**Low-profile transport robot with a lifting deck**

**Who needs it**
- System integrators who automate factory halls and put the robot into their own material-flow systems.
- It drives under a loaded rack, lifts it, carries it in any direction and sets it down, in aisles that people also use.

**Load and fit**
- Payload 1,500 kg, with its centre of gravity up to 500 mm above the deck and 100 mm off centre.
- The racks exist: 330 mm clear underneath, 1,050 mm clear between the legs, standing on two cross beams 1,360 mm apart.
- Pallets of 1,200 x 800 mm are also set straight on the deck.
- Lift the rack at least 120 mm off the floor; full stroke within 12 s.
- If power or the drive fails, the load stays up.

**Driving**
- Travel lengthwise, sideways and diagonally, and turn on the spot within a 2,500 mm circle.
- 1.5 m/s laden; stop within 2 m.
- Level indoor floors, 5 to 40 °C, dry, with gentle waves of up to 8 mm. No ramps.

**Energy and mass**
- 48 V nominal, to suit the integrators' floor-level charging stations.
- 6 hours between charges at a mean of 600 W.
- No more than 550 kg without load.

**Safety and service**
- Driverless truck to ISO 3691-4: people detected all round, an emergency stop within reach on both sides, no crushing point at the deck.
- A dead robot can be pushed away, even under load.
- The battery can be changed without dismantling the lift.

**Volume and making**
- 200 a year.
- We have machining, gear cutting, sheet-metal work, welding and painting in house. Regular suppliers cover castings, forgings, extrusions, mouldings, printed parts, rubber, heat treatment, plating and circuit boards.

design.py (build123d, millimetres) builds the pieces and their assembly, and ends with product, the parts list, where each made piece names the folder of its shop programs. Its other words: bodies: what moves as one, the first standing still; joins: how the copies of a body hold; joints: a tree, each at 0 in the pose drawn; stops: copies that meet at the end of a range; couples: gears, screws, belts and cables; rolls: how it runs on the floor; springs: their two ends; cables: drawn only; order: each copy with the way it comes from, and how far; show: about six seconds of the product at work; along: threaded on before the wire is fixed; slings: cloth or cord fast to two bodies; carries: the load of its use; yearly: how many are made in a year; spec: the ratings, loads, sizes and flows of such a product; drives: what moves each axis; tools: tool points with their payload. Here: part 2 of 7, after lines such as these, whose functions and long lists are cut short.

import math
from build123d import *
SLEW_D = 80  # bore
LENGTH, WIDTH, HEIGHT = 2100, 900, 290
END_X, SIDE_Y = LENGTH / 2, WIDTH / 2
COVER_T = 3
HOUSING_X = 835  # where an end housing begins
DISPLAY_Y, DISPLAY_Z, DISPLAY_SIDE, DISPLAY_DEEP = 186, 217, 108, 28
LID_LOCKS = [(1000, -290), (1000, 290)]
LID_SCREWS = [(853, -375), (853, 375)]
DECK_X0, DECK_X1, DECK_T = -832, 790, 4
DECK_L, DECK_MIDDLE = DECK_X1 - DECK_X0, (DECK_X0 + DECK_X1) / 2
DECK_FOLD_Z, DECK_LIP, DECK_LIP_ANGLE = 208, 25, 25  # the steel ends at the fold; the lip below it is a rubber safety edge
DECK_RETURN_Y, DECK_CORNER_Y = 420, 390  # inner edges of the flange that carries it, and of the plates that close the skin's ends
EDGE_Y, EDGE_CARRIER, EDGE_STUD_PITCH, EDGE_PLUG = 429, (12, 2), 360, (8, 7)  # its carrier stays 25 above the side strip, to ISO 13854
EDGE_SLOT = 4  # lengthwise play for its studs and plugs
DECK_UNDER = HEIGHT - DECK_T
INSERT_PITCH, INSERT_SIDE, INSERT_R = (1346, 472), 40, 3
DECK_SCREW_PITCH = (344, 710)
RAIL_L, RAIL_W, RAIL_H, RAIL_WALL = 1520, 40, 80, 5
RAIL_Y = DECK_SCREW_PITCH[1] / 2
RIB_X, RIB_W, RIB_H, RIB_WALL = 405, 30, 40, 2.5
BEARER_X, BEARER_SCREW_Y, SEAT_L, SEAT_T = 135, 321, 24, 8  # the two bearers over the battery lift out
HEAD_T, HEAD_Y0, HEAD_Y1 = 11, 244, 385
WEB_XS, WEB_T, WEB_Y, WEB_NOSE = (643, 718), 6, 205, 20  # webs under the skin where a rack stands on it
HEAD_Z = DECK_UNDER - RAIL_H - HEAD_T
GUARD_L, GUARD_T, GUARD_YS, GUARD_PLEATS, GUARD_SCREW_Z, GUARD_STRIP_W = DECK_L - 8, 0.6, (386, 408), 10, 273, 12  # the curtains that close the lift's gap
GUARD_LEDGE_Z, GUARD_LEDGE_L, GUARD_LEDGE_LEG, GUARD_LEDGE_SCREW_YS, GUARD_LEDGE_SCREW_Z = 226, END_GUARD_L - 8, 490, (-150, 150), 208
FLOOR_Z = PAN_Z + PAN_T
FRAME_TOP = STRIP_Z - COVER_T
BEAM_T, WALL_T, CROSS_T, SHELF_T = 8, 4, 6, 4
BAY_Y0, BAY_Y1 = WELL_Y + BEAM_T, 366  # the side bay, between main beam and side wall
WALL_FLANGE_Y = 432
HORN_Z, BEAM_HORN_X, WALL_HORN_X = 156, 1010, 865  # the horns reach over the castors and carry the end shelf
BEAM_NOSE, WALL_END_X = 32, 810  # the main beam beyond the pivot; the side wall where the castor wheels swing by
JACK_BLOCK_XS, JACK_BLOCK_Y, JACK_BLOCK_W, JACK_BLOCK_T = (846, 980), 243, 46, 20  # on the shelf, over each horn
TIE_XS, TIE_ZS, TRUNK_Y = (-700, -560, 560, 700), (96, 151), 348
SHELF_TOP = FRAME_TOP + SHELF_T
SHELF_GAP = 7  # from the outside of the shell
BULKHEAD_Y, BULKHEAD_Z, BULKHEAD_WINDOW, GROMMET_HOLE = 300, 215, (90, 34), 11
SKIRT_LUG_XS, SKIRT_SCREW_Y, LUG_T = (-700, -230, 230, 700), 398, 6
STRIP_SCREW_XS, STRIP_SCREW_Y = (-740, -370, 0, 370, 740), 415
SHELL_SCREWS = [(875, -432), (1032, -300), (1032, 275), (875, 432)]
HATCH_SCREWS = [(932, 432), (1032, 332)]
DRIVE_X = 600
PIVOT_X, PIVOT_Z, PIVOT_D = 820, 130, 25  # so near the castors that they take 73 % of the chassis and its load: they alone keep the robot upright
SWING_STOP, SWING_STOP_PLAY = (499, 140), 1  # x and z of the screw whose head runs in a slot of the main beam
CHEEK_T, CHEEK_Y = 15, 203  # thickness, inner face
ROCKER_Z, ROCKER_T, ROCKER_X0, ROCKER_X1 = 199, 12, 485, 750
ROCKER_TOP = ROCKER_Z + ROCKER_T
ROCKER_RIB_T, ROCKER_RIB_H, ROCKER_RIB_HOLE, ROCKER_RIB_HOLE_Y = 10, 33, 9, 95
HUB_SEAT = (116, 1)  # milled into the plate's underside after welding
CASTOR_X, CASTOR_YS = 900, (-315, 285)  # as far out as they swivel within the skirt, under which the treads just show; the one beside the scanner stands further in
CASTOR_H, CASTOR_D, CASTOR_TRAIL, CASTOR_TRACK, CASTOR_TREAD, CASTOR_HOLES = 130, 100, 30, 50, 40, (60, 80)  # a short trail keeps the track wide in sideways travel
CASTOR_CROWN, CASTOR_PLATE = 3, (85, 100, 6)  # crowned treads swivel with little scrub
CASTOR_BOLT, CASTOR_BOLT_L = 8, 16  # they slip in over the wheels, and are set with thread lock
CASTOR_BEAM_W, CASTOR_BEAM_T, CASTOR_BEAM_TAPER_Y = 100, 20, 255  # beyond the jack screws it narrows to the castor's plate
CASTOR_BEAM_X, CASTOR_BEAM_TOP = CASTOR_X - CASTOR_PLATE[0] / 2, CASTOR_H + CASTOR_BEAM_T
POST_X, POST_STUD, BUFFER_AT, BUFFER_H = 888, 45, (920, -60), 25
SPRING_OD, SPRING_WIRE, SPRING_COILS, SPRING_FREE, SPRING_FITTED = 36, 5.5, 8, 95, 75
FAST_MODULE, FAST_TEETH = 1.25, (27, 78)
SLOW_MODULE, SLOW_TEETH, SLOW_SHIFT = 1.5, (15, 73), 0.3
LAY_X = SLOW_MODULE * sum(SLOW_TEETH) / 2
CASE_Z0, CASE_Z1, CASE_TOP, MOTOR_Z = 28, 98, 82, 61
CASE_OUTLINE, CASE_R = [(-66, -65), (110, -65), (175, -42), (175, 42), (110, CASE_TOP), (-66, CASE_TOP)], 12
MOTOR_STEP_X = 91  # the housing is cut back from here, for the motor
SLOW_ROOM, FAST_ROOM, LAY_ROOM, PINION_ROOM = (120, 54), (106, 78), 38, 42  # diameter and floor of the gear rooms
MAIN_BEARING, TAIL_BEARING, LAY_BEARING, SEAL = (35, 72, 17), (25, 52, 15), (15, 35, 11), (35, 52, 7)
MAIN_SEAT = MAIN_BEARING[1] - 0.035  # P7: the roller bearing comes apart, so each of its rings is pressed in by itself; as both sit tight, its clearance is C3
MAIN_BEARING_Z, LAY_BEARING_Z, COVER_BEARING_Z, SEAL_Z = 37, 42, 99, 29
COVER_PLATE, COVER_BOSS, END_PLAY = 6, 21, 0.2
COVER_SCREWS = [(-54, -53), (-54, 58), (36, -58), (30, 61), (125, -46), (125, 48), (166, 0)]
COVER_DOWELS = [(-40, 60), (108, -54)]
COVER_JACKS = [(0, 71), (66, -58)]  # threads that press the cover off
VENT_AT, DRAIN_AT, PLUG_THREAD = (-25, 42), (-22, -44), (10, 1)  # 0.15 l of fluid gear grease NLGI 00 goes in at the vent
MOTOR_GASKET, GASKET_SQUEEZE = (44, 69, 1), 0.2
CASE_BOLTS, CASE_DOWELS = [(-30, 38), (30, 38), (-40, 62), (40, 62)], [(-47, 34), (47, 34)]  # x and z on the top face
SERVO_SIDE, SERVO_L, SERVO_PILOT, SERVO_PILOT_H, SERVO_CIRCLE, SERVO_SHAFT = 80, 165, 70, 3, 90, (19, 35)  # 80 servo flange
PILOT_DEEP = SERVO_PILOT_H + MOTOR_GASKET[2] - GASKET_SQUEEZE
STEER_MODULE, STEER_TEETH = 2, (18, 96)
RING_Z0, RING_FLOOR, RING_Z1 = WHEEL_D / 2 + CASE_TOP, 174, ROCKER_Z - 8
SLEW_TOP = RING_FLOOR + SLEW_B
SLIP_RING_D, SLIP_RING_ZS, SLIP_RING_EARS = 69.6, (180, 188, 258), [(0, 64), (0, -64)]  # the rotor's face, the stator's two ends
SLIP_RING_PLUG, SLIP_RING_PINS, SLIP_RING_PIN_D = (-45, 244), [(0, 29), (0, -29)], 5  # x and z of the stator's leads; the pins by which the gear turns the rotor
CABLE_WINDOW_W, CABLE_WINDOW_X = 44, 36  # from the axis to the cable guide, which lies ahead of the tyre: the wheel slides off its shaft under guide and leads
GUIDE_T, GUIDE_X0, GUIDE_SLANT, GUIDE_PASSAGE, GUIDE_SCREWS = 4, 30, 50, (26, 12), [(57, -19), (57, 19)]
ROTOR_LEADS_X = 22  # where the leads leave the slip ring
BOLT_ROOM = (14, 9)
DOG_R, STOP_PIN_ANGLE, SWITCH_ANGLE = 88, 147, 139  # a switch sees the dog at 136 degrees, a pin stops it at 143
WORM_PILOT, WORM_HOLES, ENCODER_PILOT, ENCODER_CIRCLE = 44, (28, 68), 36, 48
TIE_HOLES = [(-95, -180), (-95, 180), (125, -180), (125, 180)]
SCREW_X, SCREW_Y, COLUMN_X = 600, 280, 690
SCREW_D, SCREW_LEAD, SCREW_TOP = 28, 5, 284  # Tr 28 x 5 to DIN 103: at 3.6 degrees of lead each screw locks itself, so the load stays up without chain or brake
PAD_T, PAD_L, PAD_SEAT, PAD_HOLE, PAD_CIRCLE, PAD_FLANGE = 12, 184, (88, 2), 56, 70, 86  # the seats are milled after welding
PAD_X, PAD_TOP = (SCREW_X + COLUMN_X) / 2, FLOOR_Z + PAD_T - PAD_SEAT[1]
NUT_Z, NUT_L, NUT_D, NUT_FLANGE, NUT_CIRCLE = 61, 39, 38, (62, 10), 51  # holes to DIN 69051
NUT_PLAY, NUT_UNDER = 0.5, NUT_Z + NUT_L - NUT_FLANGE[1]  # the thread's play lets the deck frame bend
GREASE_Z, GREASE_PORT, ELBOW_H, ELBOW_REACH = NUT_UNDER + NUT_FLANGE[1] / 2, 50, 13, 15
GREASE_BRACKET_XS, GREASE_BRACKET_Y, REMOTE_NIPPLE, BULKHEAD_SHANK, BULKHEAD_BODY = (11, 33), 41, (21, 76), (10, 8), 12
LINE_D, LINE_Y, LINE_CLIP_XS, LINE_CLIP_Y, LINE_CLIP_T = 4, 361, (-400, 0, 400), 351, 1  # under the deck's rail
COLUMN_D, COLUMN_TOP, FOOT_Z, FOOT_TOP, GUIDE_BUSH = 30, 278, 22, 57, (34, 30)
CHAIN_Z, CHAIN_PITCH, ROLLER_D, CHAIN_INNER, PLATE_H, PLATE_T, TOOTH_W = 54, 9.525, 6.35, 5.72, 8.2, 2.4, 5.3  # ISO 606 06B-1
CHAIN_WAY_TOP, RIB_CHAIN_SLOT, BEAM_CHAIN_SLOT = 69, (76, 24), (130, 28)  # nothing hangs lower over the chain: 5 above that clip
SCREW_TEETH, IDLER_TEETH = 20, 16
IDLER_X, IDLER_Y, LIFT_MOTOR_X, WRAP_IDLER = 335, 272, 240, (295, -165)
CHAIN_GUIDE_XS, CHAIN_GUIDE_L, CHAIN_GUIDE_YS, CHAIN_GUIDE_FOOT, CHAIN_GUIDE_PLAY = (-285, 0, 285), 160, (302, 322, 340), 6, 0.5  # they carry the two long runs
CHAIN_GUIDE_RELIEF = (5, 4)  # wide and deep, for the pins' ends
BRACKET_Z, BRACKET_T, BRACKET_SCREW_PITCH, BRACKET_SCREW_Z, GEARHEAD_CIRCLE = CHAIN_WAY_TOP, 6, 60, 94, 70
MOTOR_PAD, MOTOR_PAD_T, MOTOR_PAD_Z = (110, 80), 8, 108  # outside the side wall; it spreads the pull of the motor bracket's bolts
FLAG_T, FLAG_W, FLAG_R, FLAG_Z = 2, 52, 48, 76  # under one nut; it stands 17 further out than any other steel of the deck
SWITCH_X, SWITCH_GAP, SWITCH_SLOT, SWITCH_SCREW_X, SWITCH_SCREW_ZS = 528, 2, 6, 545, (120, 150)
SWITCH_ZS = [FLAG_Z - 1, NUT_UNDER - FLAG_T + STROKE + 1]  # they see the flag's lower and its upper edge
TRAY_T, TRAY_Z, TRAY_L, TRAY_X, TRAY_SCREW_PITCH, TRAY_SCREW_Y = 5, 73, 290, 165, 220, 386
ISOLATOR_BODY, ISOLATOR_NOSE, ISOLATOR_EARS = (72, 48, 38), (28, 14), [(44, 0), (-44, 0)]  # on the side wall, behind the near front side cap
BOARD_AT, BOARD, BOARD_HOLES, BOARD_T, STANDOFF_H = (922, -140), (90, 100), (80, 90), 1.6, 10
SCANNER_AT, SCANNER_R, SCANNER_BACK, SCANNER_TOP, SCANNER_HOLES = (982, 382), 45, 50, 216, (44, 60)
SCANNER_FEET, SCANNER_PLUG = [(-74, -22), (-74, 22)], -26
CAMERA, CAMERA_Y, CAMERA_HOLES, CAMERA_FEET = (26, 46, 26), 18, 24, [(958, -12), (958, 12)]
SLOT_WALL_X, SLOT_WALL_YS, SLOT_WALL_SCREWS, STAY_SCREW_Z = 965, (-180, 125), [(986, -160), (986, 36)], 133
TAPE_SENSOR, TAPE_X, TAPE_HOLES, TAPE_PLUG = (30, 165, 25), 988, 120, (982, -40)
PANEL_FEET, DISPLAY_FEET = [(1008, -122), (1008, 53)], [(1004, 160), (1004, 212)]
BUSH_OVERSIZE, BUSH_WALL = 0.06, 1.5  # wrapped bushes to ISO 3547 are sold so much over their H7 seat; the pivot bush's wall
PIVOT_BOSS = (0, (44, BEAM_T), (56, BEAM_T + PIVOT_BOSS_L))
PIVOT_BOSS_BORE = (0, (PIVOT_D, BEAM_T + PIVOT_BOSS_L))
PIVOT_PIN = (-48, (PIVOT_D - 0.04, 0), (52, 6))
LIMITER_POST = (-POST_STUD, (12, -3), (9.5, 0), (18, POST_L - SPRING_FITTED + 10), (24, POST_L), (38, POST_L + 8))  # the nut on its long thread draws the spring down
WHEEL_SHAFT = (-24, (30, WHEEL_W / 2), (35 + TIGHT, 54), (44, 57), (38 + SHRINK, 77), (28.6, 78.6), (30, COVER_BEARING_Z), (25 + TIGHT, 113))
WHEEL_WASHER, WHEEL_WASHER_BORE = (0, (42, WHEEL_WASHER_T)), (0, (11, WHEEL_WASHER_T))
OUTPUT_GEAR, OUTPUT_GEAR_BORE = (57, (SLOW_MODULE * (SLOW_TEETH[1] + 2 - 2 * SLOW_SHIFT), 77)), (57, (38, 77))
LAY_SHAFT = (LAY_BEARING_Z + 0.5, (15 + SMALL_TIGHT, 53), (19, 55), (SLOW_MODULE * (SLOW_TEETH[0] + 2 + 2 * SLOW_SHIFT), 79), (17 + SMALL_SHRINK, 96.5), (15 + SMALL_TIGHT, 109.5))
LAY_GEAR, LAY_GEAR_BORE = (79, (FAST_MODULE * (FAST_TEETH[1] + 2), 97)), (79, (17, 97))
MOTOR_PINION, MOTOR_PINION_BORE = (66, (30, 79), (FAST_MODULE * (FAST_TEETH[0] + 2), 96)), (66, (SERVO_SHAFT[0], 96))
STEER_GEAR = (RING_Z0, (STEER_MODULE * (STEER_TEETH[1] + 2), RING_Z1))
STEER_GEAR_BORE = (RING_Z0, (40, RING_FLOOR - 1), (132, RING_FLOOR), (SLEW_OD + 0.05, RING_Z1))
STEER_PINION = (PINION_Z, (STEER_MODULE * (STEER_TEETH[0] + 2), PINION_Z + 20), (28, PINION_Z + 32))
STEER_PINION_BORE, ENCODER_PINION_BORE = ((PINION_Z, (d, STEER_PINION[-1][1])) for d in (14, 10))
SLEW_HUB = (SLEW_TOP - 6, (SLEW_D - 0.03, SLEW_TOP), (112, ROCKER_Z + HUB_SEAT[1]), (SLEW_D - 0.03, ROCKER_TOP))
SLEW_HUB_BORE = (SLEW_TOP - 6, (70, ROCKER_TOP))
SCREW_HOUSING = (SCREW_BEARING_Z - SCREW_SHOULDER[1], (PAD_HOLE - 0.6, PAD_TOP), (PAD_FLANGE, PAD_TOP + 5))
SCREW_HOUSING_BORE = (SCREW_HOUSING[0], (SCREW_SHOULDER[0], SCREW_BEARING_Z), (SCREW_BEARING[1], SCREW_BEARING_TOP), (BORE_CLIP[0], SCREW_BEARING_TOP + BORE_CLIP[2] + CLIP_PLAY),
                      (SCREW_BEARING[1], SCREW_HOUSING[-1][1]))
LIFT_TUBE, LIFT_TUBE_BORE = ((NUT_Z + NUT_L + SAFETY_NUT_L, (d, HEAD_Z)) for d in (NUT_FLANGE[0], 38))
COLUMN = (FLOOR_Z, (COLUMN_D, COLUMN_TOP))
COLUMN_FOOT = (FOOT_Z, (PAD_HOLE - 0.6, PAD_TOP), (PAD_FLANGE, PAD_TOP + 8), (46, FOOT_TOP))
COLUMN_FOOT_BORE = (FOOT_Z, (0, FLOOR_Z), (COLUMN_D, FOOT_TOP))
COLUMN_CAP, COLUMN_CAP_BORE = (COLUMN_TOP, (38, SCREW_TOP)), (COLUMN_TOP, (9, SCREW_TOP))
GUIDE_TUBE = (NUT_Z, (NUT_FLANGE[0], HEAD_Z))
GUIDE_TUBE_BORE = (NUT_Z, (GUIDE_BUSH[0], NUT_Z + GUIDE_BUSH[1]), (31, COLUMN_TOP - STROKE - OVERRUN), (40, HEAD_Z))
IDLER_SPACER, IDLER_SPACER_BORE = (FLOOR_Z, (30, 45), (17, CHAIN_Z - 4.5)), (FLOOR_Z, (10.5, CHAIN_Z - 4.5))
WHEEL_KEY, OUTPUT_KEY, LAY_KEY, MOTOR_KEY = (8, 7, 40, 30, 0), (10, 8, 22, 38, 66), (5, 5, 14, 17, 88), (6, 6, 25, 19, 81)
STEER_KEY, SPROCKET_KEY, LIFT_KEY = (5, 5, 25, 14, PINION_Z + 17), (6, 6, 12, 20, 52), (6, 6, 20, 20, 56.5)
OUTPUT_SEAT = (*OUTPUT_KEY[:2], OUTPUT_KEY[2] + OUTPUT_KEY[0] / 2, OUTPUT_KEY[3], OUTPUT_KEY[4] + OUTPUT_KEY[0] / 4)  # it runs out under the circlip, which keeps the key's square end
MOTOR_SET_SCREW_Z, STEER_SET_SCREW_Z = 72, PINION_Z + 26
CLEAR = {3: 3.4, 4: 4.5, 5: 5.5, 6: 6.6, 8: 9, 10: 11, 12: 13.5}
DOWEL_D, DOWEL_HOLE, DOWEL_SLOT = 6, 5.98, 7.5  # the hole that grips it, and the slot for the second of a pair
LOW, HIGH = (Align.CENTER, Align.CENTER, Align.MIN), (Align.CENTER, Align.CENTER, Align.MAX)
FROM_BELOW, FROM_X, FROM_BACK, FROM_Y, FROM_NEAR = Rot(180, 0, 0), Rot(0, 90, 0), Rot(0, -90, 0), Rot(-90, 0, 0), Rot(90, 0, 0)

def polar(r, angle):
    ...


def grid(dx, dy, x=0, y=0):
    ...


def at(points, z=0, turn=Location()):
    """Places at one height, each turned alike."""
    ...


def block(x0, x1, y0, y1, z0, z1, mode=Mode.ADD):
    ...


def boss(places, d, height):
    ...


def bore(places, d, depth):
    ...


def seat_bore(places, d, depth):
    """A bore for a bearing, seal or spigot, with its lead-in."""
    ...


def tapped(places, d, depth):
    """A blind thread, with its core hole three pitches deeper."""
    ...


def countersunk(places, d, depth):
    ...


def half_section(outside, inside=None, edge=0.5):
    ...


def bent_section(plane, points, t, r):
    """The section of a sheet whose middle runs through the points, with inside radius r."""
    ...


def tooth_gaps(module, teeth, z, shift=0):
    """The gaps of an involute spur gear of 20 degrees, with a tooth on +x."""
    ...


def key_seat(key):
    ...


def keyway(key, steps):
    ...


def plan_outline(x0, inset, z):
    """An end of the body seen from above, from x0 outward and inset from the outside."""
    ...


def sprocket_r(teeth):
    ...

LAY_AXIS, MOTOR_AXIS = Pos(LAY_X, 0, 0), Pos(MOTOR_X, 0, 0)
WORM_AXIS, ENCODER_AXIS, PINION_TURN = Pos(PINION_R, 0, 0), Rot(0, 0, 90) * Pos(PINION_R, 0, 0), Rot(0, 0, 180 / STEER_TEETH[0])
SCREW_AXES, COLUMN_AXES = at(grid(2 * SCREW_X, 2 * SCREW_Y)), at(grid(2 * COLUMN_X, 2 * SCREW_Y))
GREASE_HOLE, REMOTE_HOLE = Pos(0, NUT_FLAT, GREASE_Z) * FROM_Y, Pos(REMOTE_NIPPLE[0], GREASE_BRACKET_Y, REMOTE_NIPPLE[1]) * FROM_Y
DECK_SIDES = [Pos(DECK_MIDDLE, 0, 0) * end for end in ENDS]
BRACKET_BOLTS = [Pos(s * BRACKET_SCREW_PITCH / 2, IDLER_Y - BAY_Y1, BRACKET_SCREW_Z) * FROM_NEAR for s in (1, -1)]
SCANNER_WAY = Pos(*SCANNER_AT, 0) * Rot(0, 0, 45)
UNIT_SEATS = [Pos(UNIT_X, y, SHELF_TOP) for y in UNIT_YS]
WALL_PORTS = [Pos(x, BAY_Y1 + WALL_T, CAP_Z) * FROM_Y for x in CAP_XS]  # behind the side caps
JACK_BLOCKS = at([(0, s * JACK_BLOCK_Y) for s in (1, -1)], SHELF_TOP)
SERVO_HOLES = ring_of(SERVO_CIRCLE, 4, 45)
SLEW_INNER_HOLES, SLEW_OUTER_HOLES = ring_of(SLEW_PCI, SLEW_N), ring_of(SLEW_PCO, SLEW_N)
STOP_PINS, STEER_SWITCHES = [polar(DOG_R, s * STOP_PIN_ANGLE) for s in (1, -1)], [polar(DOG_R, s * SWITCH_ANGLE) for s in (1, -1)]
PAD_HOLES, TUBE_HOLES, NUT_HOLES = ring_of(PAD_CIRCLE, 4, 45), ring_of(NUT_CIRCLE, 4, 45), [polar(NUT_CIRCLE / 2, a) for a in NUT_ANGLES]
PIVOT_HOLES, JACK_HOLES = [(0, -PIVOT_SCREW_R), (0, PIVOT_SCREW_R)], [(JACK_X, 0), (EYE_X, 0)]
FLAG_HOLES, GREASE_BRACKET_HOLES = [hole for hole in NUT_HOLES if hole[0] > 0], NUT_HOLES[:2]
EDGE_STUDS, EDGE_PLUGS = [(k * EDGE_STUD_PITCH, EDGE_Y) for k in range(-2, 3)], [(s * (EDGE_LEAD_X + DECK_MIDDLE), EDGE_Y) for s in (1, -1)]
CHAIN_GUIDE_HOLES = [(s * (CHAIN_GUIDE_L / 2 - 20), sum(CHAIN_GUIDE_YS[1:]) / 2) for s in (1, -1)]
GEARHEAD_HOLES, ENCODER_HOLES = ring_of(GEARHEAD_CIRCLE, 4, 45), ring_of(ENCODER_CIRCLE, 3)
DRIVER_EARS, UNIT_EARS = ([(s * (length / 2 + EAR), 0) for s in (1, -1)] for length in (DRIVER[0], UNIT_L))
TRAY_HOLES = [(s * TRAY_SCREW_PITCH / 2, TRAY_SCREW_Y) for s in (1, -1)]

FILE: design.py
def make_side_wall():
    y, z = BAY_Y1 + WALL_T / 2, FRAME_TOP - WALL_T / 2
    with BuildPart() as wall:
        extrude(bent_section(Plane.YZ, [(y, FLOOR_Z), (y, z), (WALL_FLANGE_Y, z)], WALL_T, 6), amount=WALL_HORN_X, both=True)
        for side in (1, -1):  # room for the castors
            block(side * HOUSING_X, side * WALL_HORN_X, BAY_Y1, BAY_Y1 + WALL_T, FLOOR_Z, HORN_Z, Mode.SUBTRACT)
            block(side * WALL_END_X, side * HOUSING_X, BAY_Y1, BAY_Y1 + WALL_T, FLOOR_Z, CASTOR_D - 2, Mode.SUBTRACT)
        outside = lambda points: [Pos(x, BAY_Y1 + WALL_T, z) * FROM_Y for x, z in points]
        bore(outside([(s * SWING_STOP[0], SWING_STOP[1]) for s in (1, -1)]), 16, WALL_T)  # for the driver
        bore(outside([(s * PIVOT_X, PIVOT_Z + dz) for s in (1, -1) for _, dz in PIVOT_HOLES] + [(-SWITCH_SCREW_X, z) for z in SWITCH_SCREW_ZS]), 12, WALL_T)
        bore(outside([(x, z) for x in TIE_XS for z in TIE_ZS]), 6, WALL_T)  # for the cable ties
        bore(WALL_PORTS[:1], GREASE_PORT, WALL_T)  # for grease gun and chain oil
        bore(WALL_PORTS[1:], ISOLATOR_NOSE[0] + 2, WALL_T)
        bore([WALL_PORTS[1] * ear for ear in at(ISOLATOR_EARS)], 5, WALL_T)
        bore(outside([(-LIFT_MOTOR_X + s * BRACKET_SCREW_PITCH / 2, BRACKET_SCREW_Z) for s in (1, -1)]), CLEAR[8], WALL_T)
        bore(at([(x, STRIP_SCREW_Y) for x in STRIP_SCREW_XS], FRAME_TOP), 4, WALL_T)
        bore([Pos(s * TRAY_X, 0, 0) * hole for s in (1, -1) for hole in at(TRAY_HOLES, FRAME_TOP)], 4, WALL_T)
    return wall.part


def make_end_shelf():
    x, z0, z1, half = HOUSING_X + SHELF_T / 2, FRAME_TOP + SHELF_T / 2, DECK_UNDER - SHELF_T / 2, SIDE_Y - SHELF_GAP
    with BuildPart() as shelf:
        extrude(bent_section(Plane.XZ, [(END_X, z0), (x, z0), (x, z1), (HOUSING_X + 32, z1)], SHELF_T, 6), amount=half, both=True)
        extrude(plan_outline(0, SHELF_GAP, 0), amount=HEIGHT, mode=Mode.INTERSECT)
        for side in (1, -1):  # room for the stop buttons
            block(HOUSING_X, HOUSING_X + 40, side * 395, side * half, 274, HEIGHT, Mode.SUBTRACT)
        with BuildSketch(Plane.XY.offset(FRAME_TOP)):
            with Locations(SCANNER_WAY * Pos(2 * SCANNER_R - SCANNER_BACK, 0)):
                RectangleRounded(4 * SCANNER_R + 6, 2 * SCANNER_R + 6, 2)
            with Locations((END_X, DISPLAY_Y)):
                RectangleRounded(2 * DISPLAY_DEEP + 12, DISPLAY_SIDE + 12, 2)
            with Locations((POST_X, 0)):
                SlotOverall(28, 21)
        extrude(amount=SHELF_T, mode=Mode.SUBTRACT)
        with BuildSketch(Plane.YZ.offset(HOUSING_X)):  # for the trunk cables
            with Locations((BULKHEAD_Y, BULKHEAD_Z), (-BULKHEAD_Y, BULKHEAD_Z)):
                SlotOverall(*BULKHEAD_WINDOW)
        extrude(amount=SHELF_T, mode=Mode.SUBTRACT)
        top = Pos(0, 0, SHELF_TOP)
        bore(at(grid(*BOARD_HOLES, *BOARD_AT), SHELF_TOP), 3, SHELF_T)
        bore([seat * ear for seat in UNIT_SEATS for ear in at(UNIT_EARS)] + at(PANEL_FEET + DISPLAY_FEET + CAMERA_FEET, SHELF_TOP), 4, SHELF_T)
        bore(at(SHELL_SCREWS + HATCH_SCREWS, SHELF_TOP) + [SCANNER_WAY * foot * top for foot in at(SCANNER_FEET)], 4, SHELF_T)
        bore([Pos(HOUSING_X, y, GUARD_LEDGE_SCREW_Z) * FROM_BACK for y in GUARD_LEDGE_SCREW_YS], 4, SHELF_T)
        bore(at(SLOT_WALL_SCREWS, SHELF_TOP), CLEAR[4], SHELF_T)
        bore(at(LID_LOCKS, SHELF_TOP), CLEAR[8], SHELF_T)
        bore([seat * hole for seat in JACK_BLOCKS for hole in at(JACK_HOLES)], 16, SHELF_T)
        bore(at([TAPE_PLUG], SHELF_TOP), GROMMET_HOLE, SHELF_T)  # for the tape sensor's cable
        bore(at(LID_SCREWS, DECK_UNDER), 4, SHELF_T)
    return shelf.part


def make_jack_block():
    with BuildPart() as jack:
        block(*JACK_BLOCK_XS, -JACK_BLOCK_W / 2, JACK_BLOCK_W / 2, 0, JACK_BLOCK_T)
        bore(at(JACK_HOLES, JACK_BLOCK_T), 12, JACK_BLOCK_T)
    return jack.part


def make_lift_pad():
    with BuildPart() as pad:
        block(-PAD_L / 2, PAD_L / 2, BAY_Y0, BAY_Y1, FLOOR_Z, FLOOR_Z + PAD_T)
        seats = at([(x - PAD_X, SCREW_Y) for x in (SCREW_X, COLUMN_X)], FLOOR_Z + PAD_T)
        bore(seats, *PAD_SEAT)
        bore(seats, PAD_HOLE, PAD_T)
        bore([seat * hole for seat in seats for hole in at(PAD_HOLES)], 6, PAD_T)
    return pad.part


def make_motor_pad():
    """Lined up on the side wall by its two holes, and welded along its ends and its lower edge."""
    wall = IDLER_Y - BAY_Y1 - WALL_T
    with BuildPart() as pad:
        with BuildSketch(Plane.XZ.offset(-wall)):
            with Locations((0, MOTOR_PAD_Z)):
                RectangleRounded(*MOTOR_PAD, 8)
        extrude(amount=MOTOR_PAD_T)
        bore([bolt * Pos(0, 0, WALL_T + MOTOR_PAD_T) for bolt in BRACKET_BOLTS], CLEAR[8], MOTOR_PAD_T)
    return pad.part


def make_skirt_lug():
    with BuildPart() as lug:
        block(-18, 18, BAY_Y1 + WALL_T - SKIRT_SCREW_Y, 14, 0, LUG_T)
        fillet(lug.edges().filter_by(Axis.Z).group_by(Axis.Y)[-1], 8)
        bore([Pos(0, 0, LUG_T)], 6, LUG_T)
    return lug.part


def make_pivot_boss():
    with BuildPart() as pivot:
        revolve(half_section(PIVOT_BOSS, PIVOT_BOSS_BORE), Axis.Z)
        tapped(at(PIVOT_HOLES, PIVOT_BOSS[-1][1]), 6, 12)
    return pivot.part


# ================================================================ rocker
def make_rocker_plate():
    with BuildPart() as plate:
        with BuildSketch(Plane.XY.offset(ROCKER_Z)):
            with Locations(((ROCKER_X0 + ROCKER_X1) / 2 - DRIVE_X, 0)):
                Rectangle(ROCKER_X1 - ROCKER_X0, 2 * CHEEK_Y)
        extrude(amount=ROCKER_T)
        top = Pos(0, 0, ROCKER_TOP)
        bore([Pos(0, 0, ROCKER_Z) * FROM_BELOW], *HUB_SEAT)
        seat_bore([Pos(0, 0, ROCKER_Z + HUB_SEAT[1]) * FROM_BELOW], SLEW_D, ROCKER_T)
        seat_bore([WORM_AXIS * top], WORM_PILOT, ROCKER_T)
        seat_bore([ENCODER_AXIS * top], ENCODER_PILOT, ROCKER_T)
        bore(at(SLEW_INNER_HOLES, ROCKER_TOP), CLEAR[5], ROCKER_T)
        bore(at(SLIP_RING_EARS, ROCKER_TOP), 4, ROCKER_T)
        bore(at(STOP_PINS, ROCKER_TOP), DOWEL_HOLE, ROCKER_T)
        bore(at(STEER_SWITCHES, ROCKER_TOP), 12, ROCKER_T)
        bore(at(TIE_HOLES, ROCKER_TOP), CLEAR[8], ROCKER_T)
        countersunk([WORM_AXIS * hole for hole in at(grid(*WORM_HOLES), ROCKER_Z, FROM_BELOW)], 6, ROCKER_T)
        countersunk([ENCODER_AXIS * hole for hole in at(ENCODER_HOLES, ROCKER_Z, FROM_BELOW)], 3, ROCKER_T)
    return plate.part


def make_rocker_rib():
    with BuildPart() as rib:
        block(-ROCKER_RIB_T / 2, ROCKER_RIB_T / 2, -CHEEK_Y, CHEEK_Y, ROCKER_Z - ROCKER_RIB_H, ROCKER_Z)
        bore([Pos(ROCKER_RIB_T / 2, s * ROCKER_RIB_HOLE_Y, STEER_SET_SCREW_Z) * FROM_X for s in (1, -1)], ROCKER_RIB_HOLE, ROCKER_RIB_T)  # for the key of a set screw
    return rib.part


def make_rocker_cheek():
    x0, x1 = CASTOR_BEAM_X, CASTOR_BEAM_X + CASTOR_BEAM_W - 8
    x2, z2 = SWING_STOP
    outline = [(ROCKER_X0, ROCKER_TOP), (ROCKER_X0, z2 - 14), (x2 + 14, z2 - 14), (560, 172), (670, 164), (PIVOT_X - 30, PIVOT_Z - 30), (PIVOT_X + 16, PIVOT_Z - 30), (x0 - 8, PIVOT_Z - 12),
               (x0 - 8, CASTOR_H), (x0, CASTOR_H), (x0, CASTOR_BEAM_TOP), (x1, CASTOR_BEAM_TOP), (x1, CASTOR_BEAM_TOP + 10), (825, 172), (ROCKER_X1, ROCKER_TOP)]
    with BuildPart() as cheek:
        with BuildSketch():
            Polygon(*[(x - PIVOT_X, z - PIVOT_Z) for x, z in outline], align=None)
        extrude(amount=CHEEK_T / 2, both=True)
        bore([Pos(0, 0, CHEEK_T / 2)], PIVOT_D + 2 * BUSH_WALL, CHEEK_T)
        chamfer(cheek.edges().filter_by(GeomType.CIRCLE), BUSH_WALL)  # clears the bend of the bush's flange
        bore([Pos(x2 - PIVOT_X, z2 - PIVOT_Z, CHEEK_T / 2)], 12, CHEEK_T)
    return cheek.part


def make_castor_beam():
    half, (y0, y1) = CASTOR_PLATE[0] / 2, (y + math.copysign(CASTOR_PLATE[1] / 2, y) for y in CASTOR_YS)
    with BuildPart() as beam:
        with BuildSketch(Plane.XY.offset(CASTOR_H)) as outline:
            Polygon((-half, y0), (half, y0), *[(CASTOR_BEAM_W - half, s * CASTOR_BEAM_TAPER_Y) for s in (-1, 1)], (half, y1), (-half, y1), align=None)
            fillet(outline.vertices().filter_by(lambda corner: corner.X < half + 1), 5)
        extrude(amount=CASTOR_BEAM_T)
        bore(at([hole for y in CASTOR_YS for hole in grid(*CASTOR_HOLES, 0, y)], CASTOR_BEAM_TOP), CASTOR_BOLT, CASTOR_BEAM_T)  # the castors are bolted on from below
        bore(at([(POST_X - CASTOR_X, 0)], CASTOR_BEAM_TOP), CLEAR[12], CASTOR_BEAM_T)
        bore(at([(BUFFER_AT[0] - CASTOR_X, BUFFER_AT[1])], CASTOR_BEAM_TOP), 8, CASTOR_BEAM_T)
    return beam.part


def make_pivot_pin():
    with BuildPart() as pin:
        revolve(half_section(PIVOT_PIN, edge=1), Axis.Z)
        bore(at(PIVOT_HOLES, PIVOT_PIN[-1][1]), CLEAR[6], PIVOT_PIN[-1][1])
    return pin.part


POST_FLATS = 30  # for the spanner


def make_limiter_post():
    top = LIMITER_POST[-1][1]
    with BuildPart() as post:
        revolve(half_section(LIMITER_POST), Axis.Z)
        for side in (1, -1):
            block(-20, 20, side * POST_FLATS / 2, side * 20, top - 5, top, Mode.SUBTRACT)
    return post.part


def make_rocker_spring():
    with BuildPart() as spring:
        revolve(half_section((0, (SPRING_OD, SPRING_FITTED)), (0, (SPRING_OD - 2 * SPRING_WIRE, SPRING_FITTED)), 0), Axis.Z)
    return spring.part


# ================================================================ wheel drive and steering
def case_outline(z):
    with BuildSketch(Plane.XY.offset(z)) as outline:
        Polygon(*CASE_OUTLINE, align=None)
        fillet(outline.vertices(), CASE_R)
    return outline.sketch


def make_gear_housing():
    face, floor = Pos(0, 0, CASE_Z1), Pos(0, 0, SLOW_ROOM[1])
    with BuildPart() as case:
        extrude(case_outline(CASE_Z0), amount=CASE_Z1 - CASE_Z0)
        block(MOTOR_STEP_X, 200, -100, 100, CASE_Z0, MOTOR_Z, Mode.SUBTRACT)
        bore([face], SLOW_ROOM[0], CASE_Z1 - SLOW_ROOM[1])
        seat_bore([floor], MAIN_SEAT, SLOW_ROOM[1] - MAIN_BEARING_Z)
        seat_bore([Pos(0, 0, CASE_Z0) * FROM_BELOW], SEAL[1], MAIN_BEARING_Z - CASE_Z0)
        bore([LAY_AXIS * face], FAST_ROOM[0], CASE_Z1 - FAST_ROOM[1])
        bore([LAY_AXIS * face], LAY_ROOM, CASE_Z1 - SLOW_ROOM[1])
        seat_bore([LAY_AXIS * floor], LAY_BEARING[1], SLOW_ROOM[1] - LAY_BEARING_Z)
        bore([LAY_AXIS * face], LAY_BEARING[1] - 8, CASE_Z1 - LAY_BEARING_Z + 1)
        bore([MOTOR_AXIS * face], PINION_ROOM, CASE_Z1 - MOTOR_Z)
        seat_bore([MOTOR_AXIS * Pos(0, 0, MOTOR_Z) * FROM_BELOW], SERVO_PILOT, PILOT_DEEP)
        tapped([MOTOR_AXIS * hole for hole in at(SERVO_HOLES, MOTOR_Z, FROM_BELOW)], 6, 11)
        tapped(at(COVER_SCREWS, CASE_Z1), 5, 12)
        bore(at(COVER_DOWELS, CASE_Z1), DOWEL_HOLE, 11)
        tapped([Pos(x, CASE_TOP, z) * FROM_Y for x, z in CASE_BOLTS], 8, 16)
        bore([Pos(x, CASE_TOP, z) * FROM_Y for x, z in CASE_DOWELS], DOWEL_HOLE, 10)
    return case.part


COVER_BOSS_D = 66


def cover_boss():
    with BuildSketch(Plane.XY.offset(CASE_Z1)) as outline:
        with Locations((LAY_X / 2, 0)):
            SlotCenterToCenter(LAY_X, COVER_BOSS_D)
    return outline.sketch


def dowel_slot(first, second, z):
    """The slot for a second dowel, which points at the first."""
    with BuildSketch(Plane.XY.offset(z)) as slot:
        with Locations(second):
            SlotOverall(DOWEL_SLOT, DOWEL_D, rotation=math.degrees(math.atan2(first[1] - second[1], first[0] - second[0])))
    return slot.sketch


def make_gear_cover():
    face = Pos(0, 0, CASE_Z1) * FROM_BELOW
    with BuildPart() as cover:
        extrude(case_outline(CASE_Z1), amount=COVER_PLATE)
        extrude(cover_boss(), amount=COVER_BOSS)
        for axis, (_, outer, width) in ((Location(), TAIL_BEARING), (LAY_AXIS, LAY_BEARING)):
            deep = COVER_BEARING_Z + width + END_PLAY - CASE_Z1
            seat_bore([axis * face], outer, deep)
            bore([axis * face], outer - 8, deep + 1)
        bore(at(COVER_SCREWS, CASE_Z1 + COVER_PLATE), CLEAR[5], COVER_PLATE)
        bore(at(COVER_JACKS, CASE_Z1 + COVER_PLATE), 5, COVER_PLATE)
        bore(at([VENT_AT, DRAIN_AT], CASE_Z1 + COVER_PLATE), PLUG_THREAD[0], COVER_PLATE)
        bore(at(COVER_DOWELS[:1], CASE_Z1 + COVER_PLATE), DOWEL_D, COVER_PLATE)
        extrude(dowel_slot(*COVER_DOWELS, CASE_Z1), amount=COVER_PLATE, mode=Mode.SUBTRACT)
    return cover.part


def make_motor_gasket():
    inner, outer, t = MOTOR_GASKET
    with BuildPart() as gasket:
        with BuildSketch():
            Circle(outer / 2)
            Circle(inner / 2, mode=Mode.SUBTRACT)
        extrude(amount=t)
    return gasket.part


def make_wheel_shaft():
    with BuildPart() as shaft:
        revolve(half_section(WHEEL_SHAFT), Axis.Z)
        key_seat(WHEEL_KEY)
        key_seat(OUTPUT_SEAT)
        tapped([Pos(0, 0, WHEEL_SHAFT[0]) * FROM_BELOW], 10, 18)
    return shaft.part


def make_wheel_washer():
    with BuildPart() as washer:
        revolve(half_section(WHEEL_WASHER, WHEEL_WASHER_BORE), Axis.Z)
    return washer.part


def make_output_gear():
    with BuildPart() as gear:
        revolve(half_section(OUTPUT_GEAR, OUTPUT_GEAR_BORE), Axis.Z)
        extrude(tooth_gaps(SLOW_MODULE, SLOW_TEETH[1], OUTPUT_GEAR[0], -SLOW_SHIFT), amount=OUTPUT_GEAR[1][1] - OUTPUT_GEAR[0], mode=Mode.SUBTRACT)
        keyway(OUTPUT_KEY, OUTPUT_GEAR)
    return gear.part


def make_lay_shaft():
    z0, z1 = LAY_SHAFT[2][1], LAY_SHAFT[3][1]
    with BuildPart() as shaft:
        revolve(half_section(LAY_SHAFT), Axis.Z)
        extrude(tooth_gaps(SLOW_MODULE, SLOW_TEETH[0], z0, SLOW_SHIFT), amount=z1 - z0, mode=Mode.SUBTRACT)
        key_seat(LAY_KEY)
    return shaft.part


def make_lay_gear():
    with BuildPart() as gear:
        revolve(half_section(LAY_GEAR, LAY_GEAR_BORE), Axis.Z)
        extrude(tooth_gaps(FAST_MODULE, FAST_TEETH[1], LAY_GEAR[0]), amount=LAY_GEAR[1][1] - LAY_GEAR[0], mode=Mode.SUBTRACT)
        keyway(LAY_KEY, LAY_GEAR)
    return gear.part


def make_motor_pinion():
    (hub, z0), (_, z1) = MOTOR_PINION[1:]
    with BuildPart() as pinion:
        revolve(half_section(MOTOR_PINION, MOTOR_PINION_BORE), Axis.Z)
        extrude(tooth_gaps(FAST_MODULE, FAST_TEETH[0], z0), amount=z1 - z0, mode=Mode.SUBTRACT)
        keyway(MOTOR_KEY, MOTOR_PINION)
        bore([Pos(0, hub / 2, MOTOR_SET_SCREW_Z) * FROM_Y], 5, hub / 2)
    return pinion.part


def cable_window():
    with BuildSketch(Plane.XY.offset(RING_Z0)) as window:
        with Locations((CABLE_WINDOW_X / 2, 0)):
            SlotCenterToCenter(CABLE_WINDOW_X, CABLE_WINDOW_W)
    return window.sketch


def guide_x(z):
    """The middle of the passage in the cable guide."""
    return ROTOR_LEADS_X + (SLIP_RING_ZS[0] - z) * math.tan(math.radians(GUIDE_SLANT))


def make_cable_guide():
    """Leads the wheel motor's cables over the tyre to the slip ring."""
    x, y = GUIDE_SCREWS[1]
    with BuildPart() as guide:
        block(GUIDE_X0, x + 7, -y - 7, y + 7, RING_Z0 - GUIDE_T, RING_Z0)
        fillet(guide.edges().filter_by(Axis.Z), 5)
        boss([Pos(CABLE_WINDOW_X, 0, RING_Z0)], CABLE_WINDOW_W - 0.6, RING_FLOOR - RING_Z0 - 2)
        with BuildSketch(Plane(Pos(guide_x(RING_Z0), 0, RING_Z0) * Rot(0, -GUIDE_SLANT, 0))):
            SlotOverall(*GUIDE_PASSAGE, rotation=90)
        extrude(amount=30, both=True, mode=Mode.SUBTRACT)
        bore(at(GUIDE_SCREWS, RING_Z0), CLEAR[4], GUIDE_T)
    return guide.part


GEAR_BOLTS, GEAR_DOWELS = ([(x, -z) for x, z in points] for points in (CASE_BOLTS, CASE_DOWELS))


def make_steering_gear():
    with BuildPart() as gear:
        revolve(half_section(STEER_GEAR, STEER_GEAR_BORE), Axis.Z)
        extrude(tooth_gaps(STEER_MODULE, STEER_TEETH[1], RING_Z0), amount=RING_Z1 - RING_Z0, mode=Mode.SUBTRACT)
        extrude(cable_window(), amount=RING_FLOOR - RING_Z0, mode=Mode.SUBTRACT)
        bore(at(GUIDE_SCREWS, RING_FLOOR), 4, RING_FLOOR - RING_Z0)
        bore(at(SLIP_RING_PINS, RING_FLOOR), CLEAR[SLIP_RING_PIN_D], RING_FLOOR - RING_Z0)
        bore(at(SLEW_OUTER_HOLES, RING_FLOOR), 5, RING_FLOOR - RING_Z0)
        bore(at(GEAR_BOLTS, RING_FLOOR), CLEAR[8], RING_FLOOR - RING_Z0)
        bore(at(GEAR_BOLTS, RING_FLOOR), *BOLT_ROOM)
        bore(at(GEAR_DOWELS[:1], RING_FLOOR), DOWEL_D, RING_FLOOR - RING_Z0)
        extrude(dowel_slot(*GEAR_DOWELS, RING_Z0), amount=RING_FLOOR - RING_Z0, mode=Mode.SUBTRACT)
        bore(at([(DOG_R, 0)], RING_Z1), DOWEL_HOLE, 10)
    return gear.part


def make_steering_pinion(inside=STEER_PINION_BORE, key=STEER_KEY):
    (_, z1), (hub, _) = STEER_PINION[1:]
    with BuildPart() as pinion:
        revolve(half_section(STEER_PINION, inside), Axis.Z)
        extrude(tooth_gaps(STEER_MODULE, STEER_TEETH[0], STEER_PINION[0]), amount=z1 - STEER_PINION[0], mode=Mode.SUBTRACT)
        if key:
            keyway(key, STEER_PINION)
        bore([Pos(0, hub / 2, STEER_SET_SCREW_Z) * FROM_Y], 5, hub / 2)
    return pinion.part


def make_encoder_pinion():
    return make_steering_pinion(ENCODER_PINION_BORE, None)


def make_slewing_hub():
    with BuildPart() as hub:
        revolve(half_section(SLEW_HUB, SLEW_HUB_BORE, 1), Axis.Z)
        bore(at(SLEW_INNER_HOLES, SLEW_HUB[2][1]), CLEAR[5], SLEW_HUB[2][1] - SLEW_TOP)
    return hub.part


# ================================================================ lift
def make_screw_housing():
    with BuildPart() as housing:
        revolve(half_section(SCREW_HOUSING, SCREW_HOUSING_BORE), Axis.Z)
        countersunk(at(PAD_HOLES, SCREW_HOUSING[-1][1]), 6, SCREW_HOUSING[-1][1] - PAD_TOP)
    return housing.part

def make_lift_tube():
    with BuildPart() as tube:
        revolve(half_section(LIFT_TUBE, LIFT_TUBE_BORE), Axis.Z)
        tapped(at(TUBE_HOLES, HEAD_Z), 6, 12)
        tapped(at(NUT_HOLES, LIFT_TUBE[0], FROM_BELOW), 6, 12)
    return tube.part


def make_guide_column():
    with BuildPart() as column:
        revolve(half_section(COLUMN, edge=1), Axis.Z)
        tapped([Pos(0, 0, COLUMN_TOP), Pos(0, 0, COLUMN[0]) * FROM_BELOW], 8, 16)
    return column.part


def make_column_foot():
    with BuildPart() as foot:
        revolve(half_section(COLUMN_FOOT, COLUMN_FOOT_BORE), Axis.Z)
        bore(at(PAD_HOLES, COLUMN_FOOT[2][1]), CLEAR[6], COLUMN_FOOT[2][1] - PAD_TOP)
        countersunk([Pos(0, 0, COLUMN_FOOT[0]) * FROM_BELOW], 8, FLOOR_Z - COLUMN_FOOT[0])
    return foot.part


def make_column_cap():
    with BuildPart() as cap:
        revolve(half_section(COLUMN_CAP, COLUMN_CAP_BORE), Axis.Z)
        countersunk([Pos(0, 0, SCREW_TOP)], 8, 5)
    return cap.part


BUFFER_RING_BORE = COLUMN_D + 0.6


def make_buffer_ring():
    with BuildPart() as ring:
        with BuildSketch(Plane.XY.offset(FOOT_TOP)):
            Circle(COLUMN_FOOT[-1][0] / 2)
            Circle(BUFFER_RING_BORE / 2, mode=Mode.SUBTRACT)
        extrude(amount=NUT_Z - FOOT_TOP)
    return ring.part


def make_guide_tube():
    with BuildPart() as tube:
        revolve(half_section(GUIDE_TUBE, GUIDE_TUBE_BORE), Axis.Z)
        tapped(at(TUBE_HOLES, HEAD_Z), 6, 12)
    return tube.part


NECK_SINK = 18  # for the coach bolt's square


def make_idler_spacer():
    with BuildPart() as spacer:
        revolve(half_section(IDLER_SPACER, IDLER_SPACER_BORE), Axis.Z)
        with Locations((0, 0, FLOOR_Z)):
            Cone(NECK_SINK / 2, 0, NECK_SINK / 2, align=LOW, mode=Mode.SUBTRACT)
    return spacer.part


def make_motor_bracket():
    wall, z = IDLER_Y - BAY_Y1, BRACKET_Z + BRACKET_T / 2
    with BuildPart() as bracket:
        extrude(bent_section(Plane.YZ, [(IDLER_Y - BAY_Y0 - 1, z), (wall + BRACKET_T / 2, z), (wall + BRACKET_T / 2, BRACKET_SCREW_Z + 20)], BRACKET_T, 8), amount=50, both=True)
        bore([Pos(0, 0, BRACKET_Z + BRACKET_T)], 50.4, BRACKET_T)
        countersunk(at(GEARHEAD_HOLES, BRACKET_Z, FROM_BELOW), 6, BRACKET_T)  # the chain runs under these
        bore([Pos(s * BRACKET_SCREW_PITCH / 2, wall, BRACKET_SCREW_Z) * FROM_NEAR for s in (1, -1)], CLEAR[8], BRACKET_T)
    return bracket.part


def chain_guide_outline():
    """y and z round a chain guide: the chain's lower plates slide on the floor of its groove, and the pins' ends run free in the relief."""
    (y0, y1, y2), foot, line = CHAIN_GUIDE_YS, FLOOR_Z + CHAIN_GUIDE_FOOT, SCREW_Y + sprocket_r(SCREW_TEETH)
    near, far = (line + s * (PLATE_H / 2 + CHAIN_GUIDE_PLAY) for s in (-1, 1))
    floor, top = (CHAIN_Z + s * (CHAIN_INNER / 2 + PLATE_T) for s in (-1, 1))
    relief = [(line + s * CHAIN_GUIDE_RELIEF[0] / 2, floor - deep * CHAIN_GUIDE_RELIEF[1]) for s, deep in ((1, 0), (1, 1), (-1, 1), (-1, 0))]
    return [(y0, FLOOR_Z), (y2, FLOOR_Z), (y2, foot), (y1, foot), (y1, top), (far, top), (far, floor), *relief, (near, floor), (near, top), (y0, top)]


def make_chain_guide():
    with BuildPart() as guide:
        with BuildSketch(Plane.YZ):
            Polygon(*chain_guide_outline(), align=None)
        extrude(amount=CHAIN_GUIDE_L / 2, both=True)
        bore(at(CHAIN_GUIDE_HOLES, FLOOR_Z + CHAIN_GUIDE_FOOT), CLEAR[6], CHAIN_GUIDE_FOOT)  # with room for it to grow when warm
    return guide.part


def make_lift_flag():
    x, z = FLAG_R - FLAG_T / 2, NUT_UNDER - FLAG_T / 2
    with BuildPart() as flag:
        extrude(bent_section(Plane.XZ, [(10, z), (x, z), (x, FLAG_Z)], FLAG_T, FLAG_T), amount=FLAG_W / 2, both=True)
        bore([Pos(0, 0, NUT_UNDER)], NUT_D + 1, FLAG_T)
        bore(at(FLAG_HOLES, NUT_UNDER), CLEAR[6], FLAG_T)
    return flag.part


def make_grease_bracket():
    (x0, x1), y, z = GREASE_BRACKET_XS, GREASE_BRACKET_Y + FLAG_T / 2, NUT_UNDER - FLAG_T / 2
    with BuildPart() as bracket:
        extrude(bent_section(Plane.YZ.offset(x0), [(-7, z), (y, z), (y, REMOTE_NIPPLE[1] - 10)], FLAG_T, FLAG_T), amount=x1 - x0, dir=(1, 0, 0))
        with BuildSketch(Plane.XY.offset(NUT_UNDER)):  # clear of the nut's body
            RegularPolygon((NUT_D + 1) / 2, 8, major_radius=False, rotation=22.5)
        extrude(amount=-FLAG_T, mode=Mode.SUBTRACT)
        bore(at(GREASE_BRACKET_HOLES, NUT_UNDER), CLEAR[6], FLAG_T)
        bore([REMOTE_HOLE * FROM_BELOW], BULKHEAD_SHANK[0] + 0.5, FLAG_T)
    return bracket.part


def make_switch_bracket():
    x, y, z0 = -SWITCH_X - COVER_T / 2, BAY_Y0 + COVER_T / 2, SWITCH_ZS[0] - 13
    with BuildPart() as bracket:
        extrude(bent_section(Plane.XY.offset(z0), [(-SWITCH_SCREW_X - 10, y), (x, y), (x, SCREW_Y + 15)], COVER_T, COVER_T), amount=SWITCH_ZS[1] + 13 - z0, dir=(0, 0, 1))
        bore([Pos(-SWITCH_SCREW_X, BAY_Y0, z) * FROM_NEAR for z in SWITCH_SCREW_ZS], CLEAR[5], COVER_T)
        block(-SCREW_X, -SWITCH_X, BAY_Y0, SCREW_Y - 11, z0, CHAIN_WAY_TOP, Mode.SUBTRACT)  # for the chain
        with BuildSketch(Plane.YZ.offset(-SWITCH_X)):  # each switch is set in its slot
            with Locations(*[(SCREW_Y, z) for z in SWITCH_ZS]):
                SlotCenterToCenter(SWITCH_SLOT, 12.4, rotation=90)
        extrude(amount=-COVER_T, mode=Mode.SUBTRACT)
    return bracket.part


# ================================================================ deck
def box_section(plane, w, h, wall):
    with BuildSketch(plane) as section:
        RectangleRounded(w, h, 2 * wall)
        RectangleRounded(w - 2 * wall, h - 2 * wall, wall, mode=Mode.SUBTRACT)
    return section.sketch


def make_deck_rail():
    with BuildPart() as rail:
        extrude(box_section(Plane.YZ, RAIL_W, RAIL_H, RAIL_WALL), amount=RAIL_L / 2, both=True)
        bore(at([(s * DECK_SCREW_PITCH[0] / 2, 0) for s in (1, -1)], RAIL_H / 2), 5, RAIL_WALL)
        bore([Pos(x, RAIL_W / 2, GUARD_SCREW_Z - DECK_UNDER + RAIL_H / 2) * FROM_Y for x in STRIP_SCREW_XS], 4, RAIL_WALL)
        bore(at([(x, LINE_CLIP_Y - RAIL_Y) for x in LINE_CLIP_XS], -RAIL_H / 2, FROM_BELOW), 4, RAIL_WALL)
    return rail.part


RIB_L, END_RIB_L, RIB_VENT = 2 * RAIL_Y - RAIL_W, 2 * RAIL_Y + RAIL_W, 5
BEARER_L, BEARER_ACCESS = RIB_L - 2, 11


def make_deck_rib():
    with BuildPart() as rib:
        extrude(box_section(Plane.YZ, RIB_W, RIB_H, RIB_WALL), amount=RIB_L / 2, both=True)
        bore([Pos(0, 0, -RIB_H / 2) * FROM_BELOW], RIB_VENT, RIB_WALL)
    return rib.part


def make_end_rib():
    with BuildPart() as rib:
        extrude(box_section(Plane.YZ, RIB_W, RIB_H, RIB_WALL), amount=END_RIB_L / 2, both=True)
    return rib.part


def make_deck_bearer():
    screws = [(BEARER_SCREW_Y, 0), (-BEARER_SCREW_Y, 0)]
    with BuildPart() as bearer:
        extrude(box_section(Plane.YZ, RIB_W, RIB_H, RIB_WALL), amount=BEARER_L / 2, both=True)
        bore(at(screws, RIB_H / 2), BEARER_ACCESS, RIB_WALL)
        bore(at(screws, -RIB_H / 2, FROM_BELOW), CLEAR[6], RIB_WALL)
    return bearer.part


def make_bearer_seat():
    with BuildPart() as seat:
        block(-RIB_W / 2, RIB_W / 2, RIB_L / 2 - SEAT_L, RIB_L / 2, -SEAT_T, 0)
        bore([Pos(0, BEARER_SCREW_Y, 0)], 5, SEAT_T)
    return seat.part


def make_head_web():
    y, z = RIB_L / 2, HEAD_Z + HEAD_T
    with BuildPart() as web:
        with BuildSketch(Plane.YZ):
            Polygon((HEAD_Y0, z), (y, z), (y, DECK_UNDER), (WEB_Y, DECK_UNDER), (WEB_Y, DECK_UNDER - WEB_NOSE), align=None)
        extrude(amount=WEB_T / 2, both=True)
    return web.part


def make_head_plate():
    with BuildPart() as plate:
        block(SCREW_X - NUT_FLANGE[0] / 2, COLUMN_X + NUT_FLANGE[0] / 2, HEAD_Y0, HEAD_Y1, -HEAD_T / 2, HEAD_T / 2)
        for axis in (SCREW_AXES[0], COLUMN_AXES[0]):
            bore([axis * Pos(0, 0, HEAD_T / 2)], GUIDE_TUBE_BORE[-1][0], HEAD_T)
            bore([axis * hole for hole in at(TUBE_HOLES, HEAD_T / 2)], CLEAR[6], HEAD_T)
    return plate.part


def make_deck_skin():
    y, z = SIDE_Y - DECK_T / 2, DECK_FOLD_Z + DECK_T / 2
    half = [(DECK_RETURN_Y, z), (y, z), (y, HEIGHT - DECK_T / 2)]
    with BuildPart() as skin:
        extrude(bent_section(Plane.YZ.offset(DECK_X0), [*half, *[(-y, z) for y, z in half[::-1]]], DECK_T, DECK_T), amount=DECK_L, dir=(1, 0, 0))
        with BuildSketch(Plane.XY.offset(DECK_UNDER)):
            with Locations(*grid(*INSERT_PITCH)):
                RectangleRounded(INSERT_SIDE + 0.4, INSERT_SIDE + 0.4, INSERT_R + 0.2)
        extrude(amount=DECK_T, mode=Mode.SUBTRACT)
        countersunk(at(grid(*DECK_SCREW_PITCH), HEIGHT), 5, DECK_T)
        with BuildSketch(Plane.XY.offset(DECK_FOLD_Z)):
            for holes, w in ((EDGE_STUDS, CLEAR[4]), (EDGE_PLUGS, EDGE_PLUG[0] + 1)):
                with Locations(*[side * hole for side in DECK_SIDES for hole in at(holes)]):
                    SlotCenterToCenter(EDGE_SLOT, w)
        extrude(amount=DECK_T, mode=Mode.SUBTRACT)
    return skin.part


def make_deck_corner():
    with BuildPart() as corner:
        block(-COVER_T / 2, COVER_T / 2, DECK_CORNER_Y, SIDE_Y - DECK_T, DECK_FOLD_Z + DECK_T, DECK_UNDER)
        chamfer(corner.edges().filter_by(Axis.X).group_by(Axis.Y)[-1], DECK_T)
    return corner.part


def make_safety_edge():
    (down, inward), y, (w, t) = polar(DECK_LIP, DECK_LIP_ANGLE), SIDE_Y - 1, EDGE_CARRIER
    with BuildPart() as edge:
        with BuildSketch(Plane.YZ) as profile:
            Polygon((DECK_RETURN_Y, DECK_FOLD_Z), (EDGE_Y - 2, DECK_FOLD_Z - down), (y - inward, DECK_FOLD_Z - down), (y, DECK_FOLD_Z), align=None)
            fillet(profile.vertices().group_by(Axis.Y)[0], 3)
            with Locations((EDGE_Y, DECK_FOLD_Z - t / 2)):
                Rectangle(w, t, mode=Mode.SUBTRACT)
        extrude(amount=DECK_L / 2, both=True)
    return edge.part


EDGE_STUD_L = DECK_T + 7


def make_safety_edge_carrier():
    w, t = EDGE_CARRIER
    with BuildPart() as carrier:
        block(-DECK_L / 2, DECK_L / 2, EDGE_Y - w / 2, EDGE_Y + w / 2, DECK_FOLD_Z - t, DECK_FOLD_Z)
        boss(at(EDGE_STUDS, DECK_FOLD_Z), 4, EDGE_STUD_L)
        boss(at(EDGE_PLUGS, DECK_FOLD_Z), *EDGE_PLUG)  # the lead at one end, the 8.2 kilohm resistor at the other
    return carrier.part


def make_guard_strip():
    with BuildPart() as strip:
        with BuildSketch():
            with Locations((DECK_MIDDLE, 0)):
                RectangleRounded(GUARD_L, GUARD_STRIP_W, 2)
        extrude(amount=COVER_T)
        bore(at([(x, 0) for x in STRIP_SCREW_XS], COVER_T), CLEAR[5], COVER_T)
    return strip.part
